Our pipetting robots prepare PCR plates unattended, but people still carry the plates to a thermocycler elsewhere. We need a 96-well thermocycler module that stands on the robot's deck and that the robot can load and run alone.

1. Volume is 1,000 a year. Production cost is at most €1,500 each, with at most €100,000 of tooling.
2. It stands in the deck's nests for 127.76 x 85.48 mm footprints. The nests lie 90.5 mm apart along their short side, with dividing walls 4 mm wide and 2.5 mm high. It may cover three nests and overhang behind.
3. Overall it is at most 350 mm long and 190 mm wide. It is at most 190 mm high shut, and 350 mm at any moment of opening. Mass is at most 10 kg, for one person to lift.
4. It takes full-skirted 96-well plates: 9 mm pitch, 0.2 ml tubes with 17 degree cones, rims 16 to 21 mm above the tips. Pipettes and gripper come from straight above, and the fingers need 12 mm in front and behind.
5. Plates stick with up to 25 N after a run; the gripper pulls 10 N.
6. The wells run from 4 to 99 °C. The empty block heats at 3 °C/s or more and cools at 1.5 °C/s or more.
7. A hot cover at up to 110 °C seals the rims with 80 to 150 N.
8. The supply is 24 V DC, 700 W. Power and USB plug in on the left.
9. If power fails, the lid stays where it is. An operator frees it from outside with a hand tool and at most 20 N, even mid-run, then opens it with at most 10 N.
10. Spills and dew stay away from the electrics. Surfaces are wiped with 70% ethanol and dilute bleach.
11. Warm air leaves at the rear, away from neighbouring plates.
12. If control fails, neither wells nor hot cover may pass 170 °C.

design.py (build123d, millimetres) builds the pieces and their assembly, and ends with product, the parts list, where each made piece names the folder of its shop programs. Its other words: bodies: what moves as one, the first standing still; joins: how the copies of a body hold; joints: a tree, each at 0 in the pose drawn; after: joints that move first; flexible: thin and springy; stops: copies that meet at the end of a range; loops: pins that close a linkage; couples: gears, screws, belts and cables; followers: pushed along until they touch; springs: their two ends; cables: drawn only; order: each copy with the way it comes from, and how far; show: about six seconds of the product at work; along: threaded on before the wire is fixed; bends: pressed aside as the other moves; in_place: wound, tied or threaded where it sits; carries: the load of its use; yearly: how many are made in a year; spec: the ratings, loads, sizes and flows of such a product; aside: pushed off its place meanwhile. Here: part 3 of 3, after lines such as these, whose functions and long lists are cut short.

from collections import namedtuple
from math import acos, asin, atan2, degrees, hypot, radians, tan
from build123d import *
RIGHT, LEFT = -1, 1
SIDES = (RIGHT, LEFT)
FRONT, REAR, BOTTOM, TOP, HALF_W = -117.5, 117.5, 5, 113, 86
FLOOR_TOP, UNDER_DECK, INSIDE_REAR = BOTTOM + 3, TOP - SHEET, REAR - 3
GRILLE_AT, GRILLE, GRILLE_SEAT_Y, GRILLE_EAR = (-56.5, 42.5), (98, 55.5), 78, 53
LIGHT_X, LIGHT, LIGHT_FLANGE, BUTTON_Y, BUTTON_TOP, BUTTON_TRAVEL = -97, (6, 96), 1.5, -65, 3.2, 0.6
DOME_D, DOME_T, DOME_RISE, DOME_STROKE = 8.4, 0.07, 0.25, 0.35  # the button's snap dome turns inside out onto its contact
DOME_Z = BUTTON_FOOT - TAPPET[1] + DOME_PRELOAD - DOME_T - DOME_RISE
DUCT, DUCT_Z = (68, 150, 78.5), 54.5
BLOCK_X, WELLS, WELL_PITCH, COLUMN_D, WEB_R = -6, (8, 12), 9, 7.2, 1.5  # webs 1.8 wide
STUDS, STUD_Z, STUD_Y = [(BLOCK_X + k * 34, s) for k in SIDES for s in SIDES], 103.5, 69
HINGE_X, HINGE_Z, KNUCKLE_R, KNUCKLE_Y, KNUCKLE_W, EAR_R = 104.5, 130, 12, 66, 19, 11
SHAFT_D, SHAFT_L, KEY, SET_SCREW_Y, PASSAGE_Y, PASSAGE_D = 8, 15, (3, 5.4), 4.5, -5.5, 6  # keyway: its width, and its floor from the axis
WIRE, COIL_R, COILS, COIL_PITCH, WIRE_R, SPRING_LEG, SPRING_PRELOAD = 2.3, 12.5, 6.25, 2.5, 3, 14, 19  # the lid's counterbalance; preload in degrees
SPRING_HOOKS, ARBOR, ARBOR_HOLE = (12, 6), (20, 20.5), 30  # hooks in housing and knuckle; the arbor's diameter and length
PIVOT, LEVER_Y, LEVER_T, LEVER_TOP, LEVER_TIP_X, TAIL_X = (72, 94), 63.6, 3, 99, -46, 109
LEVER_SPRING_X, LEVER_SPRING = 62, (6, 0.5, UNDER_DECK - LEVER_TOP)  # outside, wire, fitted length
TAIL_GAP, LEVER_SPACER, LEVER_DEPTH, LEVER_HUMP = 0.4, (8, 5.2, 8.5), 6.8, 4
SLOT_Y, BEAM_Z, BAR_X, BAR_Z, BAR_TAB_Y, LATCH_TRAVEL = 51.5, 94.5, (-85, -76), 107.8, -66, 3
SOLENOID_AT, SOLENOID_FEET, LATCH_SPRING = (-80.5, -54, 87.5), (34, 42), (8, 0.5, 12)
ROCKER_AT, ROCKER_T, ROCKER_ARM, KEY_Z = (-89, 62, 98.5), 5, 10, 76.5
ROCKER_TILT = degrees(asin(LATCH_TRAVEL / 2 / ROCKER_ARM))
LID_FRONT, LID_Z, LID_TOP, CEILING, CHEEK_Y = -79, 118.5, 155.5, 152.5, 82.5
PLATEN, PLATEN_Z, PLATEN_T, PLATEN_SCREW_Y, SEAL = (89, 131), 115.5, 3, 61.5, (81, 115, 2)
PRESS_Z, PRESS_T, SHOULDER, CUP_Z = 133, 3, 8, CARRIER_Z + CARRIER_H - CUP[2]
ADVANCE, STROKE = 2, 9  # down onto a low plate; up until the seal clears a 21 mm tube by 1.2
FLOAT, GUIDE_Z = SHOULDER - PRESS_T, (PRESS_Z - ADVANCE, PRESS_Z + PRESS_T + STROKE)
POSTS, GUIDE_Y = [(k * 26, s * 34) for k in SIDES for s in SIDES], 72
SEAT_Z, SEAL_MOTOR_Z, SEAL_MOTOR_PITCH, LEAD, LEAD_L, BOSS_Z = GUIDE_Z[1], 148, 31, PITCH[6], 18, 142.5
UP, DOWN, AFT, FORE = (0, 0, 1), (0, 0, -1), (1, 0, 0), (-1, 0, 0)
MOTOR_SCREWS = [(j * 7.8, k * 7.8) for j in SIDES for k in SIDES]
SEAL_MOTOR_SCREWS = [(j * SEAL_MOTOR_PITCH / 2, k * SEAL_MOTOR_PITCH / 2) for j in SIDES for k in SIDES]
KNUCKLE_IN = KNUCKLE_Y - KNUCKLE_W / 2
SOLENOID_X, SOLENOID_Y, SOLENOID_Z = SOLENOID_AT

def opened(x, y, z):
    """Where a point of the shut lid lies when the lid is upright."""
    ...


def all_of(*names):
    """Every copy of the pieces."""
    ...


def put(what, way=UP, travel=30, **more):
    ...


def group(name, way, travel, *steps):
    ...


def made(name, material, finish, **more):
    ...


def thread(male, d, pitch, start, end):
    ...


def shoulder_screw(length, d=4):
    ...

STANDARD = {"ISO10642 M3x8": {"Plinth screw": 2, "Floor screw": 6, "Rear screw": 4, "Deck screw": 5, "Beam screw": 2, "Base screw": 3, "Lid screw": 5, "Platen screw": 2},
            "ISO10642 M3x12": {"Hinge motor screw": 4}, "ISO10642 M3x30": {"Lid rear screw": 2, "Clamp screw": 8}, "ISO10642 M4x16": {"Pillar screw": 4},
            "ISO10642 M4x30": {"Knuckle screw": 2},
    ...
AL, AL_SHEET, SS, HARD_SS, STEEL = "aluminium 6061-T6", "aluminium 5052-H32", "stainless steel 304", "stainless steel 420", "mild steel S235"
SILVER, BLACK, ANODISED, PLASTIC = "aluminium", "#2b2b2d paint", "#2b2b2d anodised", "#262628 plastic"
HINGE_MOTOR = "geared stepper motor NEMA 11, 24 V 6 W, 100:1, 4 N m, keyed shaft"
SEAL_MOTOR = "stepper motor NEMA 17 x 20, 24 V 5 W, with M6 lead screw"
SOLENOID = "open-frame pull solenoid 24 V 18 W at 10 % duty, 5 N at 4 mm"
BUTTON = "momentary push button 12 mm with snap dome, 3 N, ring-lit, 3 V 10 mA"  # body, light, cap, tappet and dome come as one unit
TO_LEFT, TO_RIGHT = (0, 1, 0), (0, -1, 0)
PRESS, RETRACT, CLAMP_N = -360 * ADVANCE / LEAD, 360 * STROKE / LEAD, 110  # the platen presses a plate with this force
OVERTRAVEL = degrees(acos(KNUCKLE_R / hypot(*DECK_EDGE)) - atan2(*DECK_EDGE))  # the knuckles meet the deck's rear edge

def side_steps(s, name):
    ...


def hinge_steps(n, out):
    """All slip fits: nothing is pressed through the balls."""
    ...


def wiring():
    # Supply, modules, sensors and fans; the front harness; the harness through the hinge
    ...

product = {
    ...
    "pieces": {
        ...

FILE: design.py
        **made("Main board", "FR4", "green plastic"), **made("Light board", "FR4", "white plastic"),
        **{name: {"bought": size} for size, names in STANDARD.items() for name in names},
        **{name: {"bought": f"ISO10642 M3x{n}", "finish": "stainless steel"} for name, n in (("Platen screw", 8), ("Hinge motor screw", 12), ("Clamp screw", 30))},
        "Lever pivot": shoulder_screw(12), "Rocker pivot": shoulder_screw(6), "Guide screw": shoulder_screw(14), "Post screw": shoulder_screw(SHOULDER),
        "Plunger screw": shoulder_screw(3, d=3),
        "Disc springs": {"bought": "12 disc springs 8 x 3.2 x 0.5, stacked two by two: 7.2 high free, 490 N at 6.6", "finish": "blackened steel", "material": "spring steel"},
        "Hinge pin": {"bought": "hardened ground pin 8 g6 x 16, one end tapped M4", "finish": "steel", "material": "hardened shaft steel"},
        "Bearing shim": {"bought": "bearing spacer 8.1 x 10.4 x 1.4", "finish": "stainless steel", "material": SS},
        "Drain hose": {"bought": "silicone hose 6 x 8, 82 long", "finish": "clear", "material": "silicone"},
        "Harness bush": {"bought": "flanged nylon bush 6.8 x 8 x 20.5", "finish": "white plastic", "material": "PA6"},
        "Lid connector": {"bought": "in-line plug and socket, 12 poles, 5 A, on an adhesive mount", "finish": "black plastic", "material": "PA6", "grams": 5},
        "Hall switch": {"bought": "Hall switch 5 V in a 4 mm barrel, with leads", "finish": "nickel", "grams": 1},
        "Lever spacer": {"bought": "nylon spacer 5.2 x 8 x 8.5", "finish": "white plastic", "material": "PA6"},
        "Board spacer": {"bought": "nylon washer 3.2 x 6 x 1", "finish": "white plastic", "material": "PA6"},
        **{name: {"bought": f"rubber grommet for a {size} wall", "finish": "black rubber", "material": "rubber EPDM"}
           for name, size in (("Sink grommet", "6 hole in a 10.5"), ("Deck grommet", "18 hole in a 2.5"), ("Lid grommet", "6 hole in a 3"))},
        "Harness sleeve": {"bought": "insulating sleeve, bore 5.3, wall 0.3", "finish": "black plastic", "material": "PVC"},
        "Potting": {"bought": "flexible epoxy potting compound", "finish": "black plastic", "material": "epoxy", "grams": 0.2},
        "Pillar": {"bought": "hexagon spacer M4 x 70, male-female", "finish": "stainless steel", "material": SS,
                   "threads": [thread(False, 4, 0.7, [0, 0, 0], [0, 0, 10]), thread(True, 4, 0.7, [0, 0, 76], [0, 0, 70])]},
        "Peltier module": {"bought": "Peltier module 34 x 34 x 3.6, 12 V 85 W, for thermal cycling, to 200 C", "finish": "white plastic", "material": "ceramic", "grams": 18},
        "Graphite foil": {"bought": "graphite thermal pad 71.4 x 108.8 x 0.2, phase-change coated, self-adhesive", "finish": "dark grey plastic", "material": "graphite", "grams": 2},
        "Thermistor": {"bought": "NTC thermistor 10k, 0.1 C, with leads", "finish": "black plastic"},
        "Sink sensor": {"bought": "NTC thermistor 10k in an M3 ring lug, with leads", "finish": "nickel"},
        "Cut-out": {"bought": "bimetal thermal cut-out 85 C in an M3 ring lug, with leads", "finish": "nickel"},
        "Block fuse": {"bought": "thermal fuse 141 C, holding 117 C, with leads", "finish": "white plastic", "material": "ceramic", "grams": 0.3},  # in series with the cut-out
        "Lid heater": {"bought": "polyimide foil heater 24 V 90 W with thermistor and 152 C thermal fuse, holding 128 C", "finish": "orange plastic", "material": "polyimide", "grams": 8},
        "Fan": {"bought": "fan 60 x 60 x 25, 24 V 7 W, 70 m3/h", "finish": "black plastic", "grams": 80},
        "Hinge motor": {"bought": HINGE_MOTOR, "finish": "steel", "grams": 270, "threads": [thread(False, 3, 0.5, [*p, 0], [*p, -6]) for p in MOTOR_SCREWS]},
        "Hinge motor shaft": {"bought": HINGE_MOTOR, "finish": "steel", "material": "steel C45"},
        "Seal motor": {"bought": SEAL_MOTOR, "finish": "steel", "grams": 140, "threads": [thread(False, 3, 0.5, [*p, 0], [*p, 4.5]) for p in SEAL_MOTOR_SCREWS]},
        "Lead screw": {"bought": SEAL_MOTOR, "finish": "steel", "material": SS, "threads": [thread(True, 6, LEAD, [0, 0, -LEAD_L], [0, 0, -2])]},
        "Solenoid": {"bought": SOLENOID, "finish": "zinc steel", "grams": 35},
        "Plunger": {"bought": SOLENOID, "finish": "steel", "material": STEEL, "threads": [thread(False, 3, 0.5, [0, 0, 0], [0, 0, 7])]},
        "Lid sensor": {"bought": "slotted optical switch 5 V, potted, IP67, 5 mm slot, with leads", "finish": "black plastic", "grams": 2},
        "Button body": {"bought": BUTTON, "finish": PLASTIC, "grams": 8, "threads": [thread(True, 12, 0.75, [0, 0, -20], [0, 0, 0])]},
        "Button light": {"bought": BUTTON, "finish": "white plastic", "grams": 0.2}, "Button": {"bought": BUTTON, "finish": PLASTIC, "grams": 1},
        "Button tappet": {"bought": BUTTON, "finish": "grey plastic", "material": "silicone"},
        "Button dome": {"bought": BUTTON, "finish": "stainless steel", "material": "stainless spring steel 301", "flexible": True},
        "Button nut": {"bought": "panel nut M12 x 0.75", "finish": "nickel", "material": "brass C360", "threads": [thread(False, 12, 0.75, [0, 0, 0], [0, 0, -3])]},
        "Power socket": {"bought": "locking power socket, 4 pins, 24 V 30 A", "finish": "nickel", "grams": 25, "threads": [thread(True, 19, 1, [0, 0, -20], [0, 0, 0])]},
        "Socket nut": {"bought": "panel nut M19 x 1", "finish": "nickel", "material": "brass C360", "threads": [thread(False, 19, 1, [0, 0, 0], [0, 0, -3])]},
    },
    "bodies": {
        "frame": ["Plinth-1"],
        "lid": all_of("Hinge motor shaft", "Drive dog", "Right knuckle", "Left knuckle", "Pin screw", "Harness sleeve", "Harness bush", "Hinge pin", "Bearing shim",
                      "Bearing inner", "Lid shell", "Knuckle screw", "Lid panel", "Lid screw", "Lid rear screw", "Hook", "Hook screw", "Rim", "Motor cover", "Cover screw",
                      "Cover end", "End screw", "Seal motor", "Seal motor screw", "Guide screw", "Lid grommet", "Lid connector") + ["Magnet-1", "Hall switch-2"],
        "lead screw": ["Lead screw-1"],
        "pressure plate": all_of("Pressure plate", "Lead nut", "Nut screw", "Platen spring") + ["Magnet-2"],
        "platen": all_of("Platen carrier", "Post screw", "Post insert", "Platen insert", "Insulation", "Lid heater", "Platen", "Platen screw", "Seal"),
        "latch": all_of("Latch bar", "Plunger", "Plunger screw"), "rocker": ["Rocker-1"], "button": all_of("Button", "Button tappet"),
        "right lever": ["Lift lever-1"], "left lever": ["Lift lever-2"],
    },
    # Standoffs clinch themselves, inserts and knurled studs are heat-set, bearings sit in retaining compound, the light bar in silicone, and the seal peels off
    "joins": [*[[c, "Floor-1", "press"] for c in all_of("Standoff")], *[[c, "Tray-1", "press"] for c in all_of("Tray insert", "Guide stud")],
              *[[c, "Platen carrier-1", "press"] for c in all_of("Post insert", "Platen insert")],
              *[[c, "Well block-1", "glue"] for c in all_of("Thermistor", "Block fuse")], ["Graphite foil-1", "Heat sink-1", "glue"], ["Graphite foil-2", "Well block-1", "glue"],
              ["Bearing outer-1", "Right side-1", "glue"], ["Bearing outer-2", "Left side-1", "glue"], ["Harness sleeve-1", "Left knuckle-1", "glue"],
              ["Harness bush-1", "Left knuckle-1", "press"], ["Magnet-1", "Left knuckle-1", "glue"], ["Magnet-2", "Pressure plate-1", "glue"],
              ["Hall switch-1", "Hinge housing-1", "glue"], ["Hall switch-2", "Lid shell-1", "glue"], ["Lid connector-1", "Lid shell-1", "glue"],
              ["Light bar-1", "Deck-1", "glue"], *[[c, "Tray-1", "press"] for c in all_of("Drain hose")],
              *[[*pair, "glue"] for pair in zip(all_of("Potting"), all_of("Sink grommet"))],
              ["Label-1", "Deck-1", "glue"], ["Rim-1", "Lid panel-1", "glue"], ["Seal-1", "Platen-1", "glue"], ["Lid heater-1", "Platen-1", "glue"],
              ["Insulation-1", "Lid heater-1", "glue"], ["Module frame-1", "Graphite foil-1", "glue"]],
    "joints": [
        {"name": "lid", "type": "hinge", "on": "frame", "moves": "lid", "at": [HINGE_X, 0, HINGE_Z], "axis": TO_LEFT, "range": [-91, OVERTRAVEL],
         "after": {"seal drive": RETRACT, "latch": LATCH_TRAVEL}},
        {"name": "seal drive", "type": "hinge", "on": "lid", "moves": "lead screw", "at": opened(BLOCK_X, 0, SEAT_Z), "axis": FORE, "range": [PRESS, RETRACT]},
        {"name": "press", "type": "slide", "on": "lid", "moves": "pressure plate", "at": opened(BLOCK_X, 0, PRESS_Z), "axis": AFT, "range": [-ADVANCE, STROKE]},
        {"name": "float", "type": "slide", "on": "pressure plate", "moves": "platen", "at": opened(BLOCK_X, 0, PRESS_Z), "axis": AFT, "range": [0, FLOAT]},
        {"name": "latch", "type": "slide", "on": "frame", "moves": "latch", "at": [SOLENOID_X, 0, BAR_Z], "axis": TO_LEFT, "range": [0, LATCH_TRAVEL]},
        {"name": "release", "type": "hinge", "on": "frame", "moves": "rocker", "at": ROCKER_AT, "axis": FORE, "range": [0, 2 * ROCKER_TILT]},
        {"name": "button", "type": "slide", "on": "frame", "moves": "button", "at": [LIGHT_X, BUTTON_Y, TOP], "axis": DOWN, "range": [0, BUTTON_TRAVEL]},
        *[{"name": f"{side} lift", "type": "hinge", "on": "frame", "moves": f"{side} lever", "at": [PIVOT[0], s * LEVER_Y, PIVOT[1]], "axis": TO_LEFT, "range": [0, 4]}
          for s, side in zip(SIDES, ("right", "left"))],
    ],
    "stops": [{"joint": "lid", "at": -91, "between": ["Hook-1", "Latch beam-1"]}, {"joint": "lid", "at": OVERTRAVEL, "between": ["Right knuckle-1", "Deck-1"]},
              {"joint": "press", "at": -ADVANCE, "between": ["Pressure plate-1", "Guide screw-1"]}, {"joint": "press", "at": STROKE, "between": ["Pressure plate-1", "Lid shell-1"]},
              {"joint": "float", "at": 0, "between": ["Post screw-1", "Pressure plate-1"]}, {"joint": "float", "at": FLOAT, "between": ["Platen carrier-1", "Pressure plate-1"]},
              *[{"joint": "latch", "at": at, "between": ["Latch bar-1", "Latch beam-1"]} for at in (0, LATCH_TRAVEL)],
              *[{"joint": "button", "at": at, "between": ["Button-1", "Button body-1"]} for at in (0, BUTTON_TRAVEL)],
              *[{"joint": f"{side} lift", "at": 0, "between": [f"Lift lever-{n}", "Tray-1"]} for n, side in ((1, "right"), (2, "left"))]],
    "couples": [{"follows": "press", "drive": "seal drive", "ratio": LEAD / 360, "between": ["Lead nut-1", "Lead screw-1"]}],
    "loops": [{"between": ["latch", "rocker"], "type": "slot", "axis": AFT, "along": UP,
               "at": [ROCKER_AT[0], ROCKER_AT[1] - LATCH_TRAVEL / 2, ROCKER_AT[2] + (ROCKER_ARM**2 - LATCH_TRAVEL**2 / 4) ** 0.5]}],
    "followers": [{"joint": "right lift", "between": ["Lift lever-1", "Right knuckle-1"], "toward": -1},
                  {"joint": "left lift", "between": ["Lift lever-2", "Left knuckle-1"], "toward": -1}],
    "bends": [["Rim-1", c] for c in all_of("Deck", "Tray")],
    "springs": [*[{"copy": c, "from": ["platen", opened(BLOCK_X + x, y, CUP_Z)], "to": ["pressure plate", opened(BLOCK_X + x, y, PRESS_Z)]}
                  for c, (x, y) in zip(all_of("Platen spring"), POSTS)],
                {"copy": "Lid spring-1", "from": ["frame", [HINGE_X - SPRING_LEG - WIRE_R, KNUCKLE_IN - COILS * COIL_PITCH + SPRING_HOOKS[0], HINGE_Z - COIL_R]],
                 "to": ["lid", [HINGE_X + COIL_R, KNUCKLE_IN + SPRING_HOOKS[1], HINGE_Z + WIRE_R]]},
                {"copy": "Latch spring-1", "from": ["latch", [SOLENOID_X, BAR_TAB_Y, SOLENOID_Z]], "to": ["frame", SOLENOID_AT]},
                {"copy": "Button dome-1", "from": ["frame", [LIGHT_X + DOME_D / 2, BUTTON_Y, TOP + DOME_Z]],
                 "to": ["button", [LIGHT_X, BUTTON_Y, TOP + DOME_Z + DOME_RISE + DOME_T]]},
                *[{"copy": c, "from": [body, [LEVER_SPRING_X, s * LEVER_Y, LEVER_TOP]], "to": ["frame", [LEVER_SPRING_X, s * LEVER_Y, UNDER_DECK]]}
                  for c, s, body in zip(all_of("Lever spring"), SIDES, ("right lever", "left lever"))]],
    "cables": wiring(),
    "carries": [{"on": ["Well block-1"], "newtons": CLAMP_N}],
    # The hinge harness is threaded through the left knuckle before its contacts go into their housings. Stack, fans and deck are plugged to the board as they
    # are lowered, and the lid to its connector before the panel closes it. The lead screw is turned to draw the press into the lid
    "order": [
        put("Plinth"), *group("floor", UP, 20, put("Floor"), put("Standoff", DOWN)), put("Plinth screw", DOWN), put("Main board"), put("Board screw"),
        *group("stack", UP, 100, put("Heat sink"), put("Sink grommet"), put("Sink sensor", DOWN, 80), put("Cut-out", DOWN, 80), put("Lug screw", DOWN, 80), put("Sink gasket"), put("Graphite foil-1"),
               put("Module frame"), put("Peltier module"),
               *group("block", UP, 30, put("Well block"), put("Thermistor", DOWN), put("Block fuse", DOWN), put("Graphite foil-2", DOWN)),
               put("Clamp screw", UP, 40), put("Disc springs", DOWN, 80), put("Clamp nut", DOWN, 80), put("Block gasket"),
               *group("tray", UP, 40, put("Tray"), put("Tray insert", DOWN), *[put(c, (0, -s, 0), 10) for c, (_, s) in zip(all_of("Guide stud"), STUDS)]),
               put("Tray screw", DOWN, 90), put("Drain hose", DOWN, 90), {"put": all_of("Potting"), "in_place": "poured"}, put("Pillar", DOWN, 80)),
        put("Pillar screw", DOWN), *side_steps(RIGHT, "Right side"), *side_steps(LEFT, "Left side"), put("Floor screw", DOWN),
        {"put": all_of("Lift lever"), "path": [[0, 0, LEVER_HUMP - 0.1], [180, 0, 0]]}, put("Lever spacer"), put("Lever pivot-1", TO_LEFT, 25), put("Lever pivot-2", TO_RIGHT, 25), put("Lever spring"), put("Deck gasket"),
        *group("rear", AFT, 50, put("Rear panel"), put("Fan", FORE), put("Fan screw", AFT, 40), put("Fan nut", FORE)), put("Rear screw", AFT),
        *group("deck", UP, 150, put("Deck"), put("Deck grommet"), {"put": all_of("Button body", "Button light", "Button", "Button tappet", "Button dome"), "from": UP, "travel": 30},
               put("Button nut", DOWN, 110),
               *group("latch", DOWN, 120, put("Latch beam"), put("Rocker", FORE), put("Rocker pivot", FORE),
                      {"put": all_of("Solenoid", "Plunger"), "from": DOWN, "travel": 30}, put("Solenoid screw", DOWN), put("Latch spring", TO_RIGHT),
                      put("Latch bar"), put("Plunger screw", TO_RIGHT), put("Lid sensor", DOWN), put("Sensor screw", DOWN),
                      put("Board spacer", DOWN), put("Light board", DOWN), put("Light screw", DOWN), put("Light bar")),
               put("Beam screw"), put("Hinge base", DOWN, 110), put("Base screw"),
               *group("drive", UP, 60, put("Hinge housing"), {"put": ["Lid spring-1"], "path": [[0, -16, 0], [50, 0, 0]]},
                      {"put": all_of("Hinge motor", "Hinge motor shaft"), "path": [[0, SHAFT_L + 1, 0], [50, 0, 0]], "aside": {"Lid spring-1": [0, 8, 0]}},
                      put("Hinge motor screw", TO_RIGHT), put("Hall switch-1", TO_LEFT), put("Drive dog", TO_RIGHT), put("Right knuckle", TO_RIGHT),
                      *group("left knuckle", TO_LEFT, 40, put("Left knuckle"), put("Magnet-1", TO_RIGHT), put("Harness bush", TO_RIGHT), put("Harness sleeve", UP, 45))),
               put("Housing front screw", DOWN, 110), put("Housing rear screw", DOWN, 110), put("Spring screw", DOWN, 110), put("Housing cap"), put("Cap screw", AFT)),
        put("Deck screw"), put("Release screw", TO_LEFT), *hinge_steps(1, TO_RIGHT), *hinge_steps(2, TO_LEFT), put("Pin screw", AFT),
        *group("lid", AFT, 80, put("Lid shell"), put("Lid grommet", AFT), put("Hall switch-2", AFT), put("Lid connector", FORE, 40),
               {"put": all_of("Seal motor", "Lead screw"), "from": AFT, "travel": 40}, put("Seal motor screw", FORE, 40),
               put("Cover end", AFT), put("End screw", AFT), put("Motor cover", AFT), put("Cover screw", FORE, 50), put("Hook", UP, 60), put("Hook screw"),
               *group("press", FORE, 50, put("Platen carrier"), put("Post insert", AFT), put("Platen insert", FORE), put("Platen spring", AFT),
                      *group("plate", AFT, 30, put("Pressure plate"), put("Magnet-2", AFT), put("Lead nut", FORE), put("Nut screw", FORE)), put("Post screw", AFT)),
               put("Guide screw", FORE, 40), *group("platen", FORE, 30, put("Platen"), put("Lid heater", AFT), put("Insulation", AFT)), put("Platen screw", FORE)),
        put("Knuckle screw", FORE, 40), put("Lid panel", FORE, 60), put("Lid screw", FORE), put("Lid rear screw", FORE, 40), put("Rim", FORE), put("Seal", FORE),
        put("Label"), put("Duct", AFT), put("Duct screw", AFT, 90),
    ],
    "show": [{"move": {"button": BUTTON_TRAVEL}, "seconds": 0.2}, {"light": True, "move": {"button": 0, "seal drive": RETRACT, "latch": LATCH_TRAVEL}, "seconds": 0.6},
             {"move": {"lid": -90}, "seconds": 1.5}, {"move": {"latch": 0}, "seconds": 0.2}, {"move": {"seal drive": PRESS}, "seconds": 0.6},
             {"move": {"seal drive": RETRACT}, "seconds": 0.6}, {"move": {"latch": LATCH_TRAVEL}, "seconds": 0.2}, {"move": {"lid": OVERTRAVEL}, "seconds": 1.7},
             {"move": {"lid": 0, "latch": 0}, "seconds": 0.6}],
    "spec": {
        "size": [None, 2 * HALF_W, 310.1], "grams": 8400, "volts": 24, "watts": 630, "range_c": [4, 110], "hot": {"Lid heater-1": 110, "Well block-1": 99},
        "mates": [["Well block-1", "pitch 9"], ["Well block-1", "tube 0.2 hole"]], "wetted": ["Seal-1"], "meets": ["water", "ethanol", "bleach"],
        "work": [{"drive": "seal drive", "by": "motor", "out": "press", "travel": ADVANCE + STROKE, "newtons": CLAMP_N, "rated": 130}],
        "flows": [{"of": "air", "in": [GRILLE_AT[0], -GRILLE_SEAT_Y, GRILLE_AT[1]], "out": [REAR + DUCT[2] - 5, 0, DUCT_Z]}],
        "acts": [
            {"act": "key press", "joint": "button", "from": 0, "to": BUTTON_TRAVEL, "grip": "Button-1", "at": [LIGHT_X, BUTTON_Y, TOP + BUTTON_TOP], "hold": "Plinth-1",
             "by": ["Button dome-1"], "curve": [[0, 1], [0.1, 2], [0.23, 2.9], [0.31, 1], [BUTTON_TRAVEL, 5]], "source": "worked"},
            {"act": "plate in nest", "mate": "96-well PCR plate, full skirt", "from": 0, "to": 12, "at": [BLOCK_X, 0, TOP], "hold": "Well block-1",
             "by": ["the tubes' cones seat in the wells"], "curve": [[0, -0.2], [11, -0.2], [12, 4]], "source": "estimated"},
            {"act": "plate out of nest", "mate": "96-well PCR plate, full skirt", "from": 0, "to": 12, "at": [BLOCK_X, 0, TOP], "hold": "Well block-1",
             "by": ["its weight; the lift levers have freed it"], "curve": [[0, 1], [1, 0.3], [12, 0.3]], "source": "estimated"},
            {"act": "seal peel", "mate": "adhesive lid seal", "from": 0, "to": SEAL[1], "grip": "Seal-1", "at": opened(BLOCK_X - 27, -SEAL[1] / 2, PLATEN_Z - 1), "hold": "Lid shell-1",
             "by": ["adhesive"], "curve": [[0, 0], [5, 10], [SEAL[1] - 5, 8], [SEAL[1], 0]], "source": "estimated"},
            {"act": "release by key", "joint": "release", "from": 0, "to": 2 * ROCKER_TILT, "grip": "Rocker-1", "at": [ROCKER_AT[0], ROCKER_AT[1] + 5.8, KEY_Z], "hold": "Plinth-1",
             "by": ["Latch spring-1"], "curve": [[0, 0.7], [2 * ROCKER_TILT, 1.1]], "source": "worked"},
            {"act": "open lid by hand", "joint": "lid", "from": -90, "to": 0, "grip": "Lid shell-1", "at": opened(LID_FRONT + 10, -HALF_W, 135), "hold": "Plinth-1",
             "by": ["Lid spring-1", "drag of the gearbox"], "curve": [[-90, 7], [-45, 6.5], [0, 2.5]], "source": "weight and spring worked, drag estimated"},
        ],
    },
}
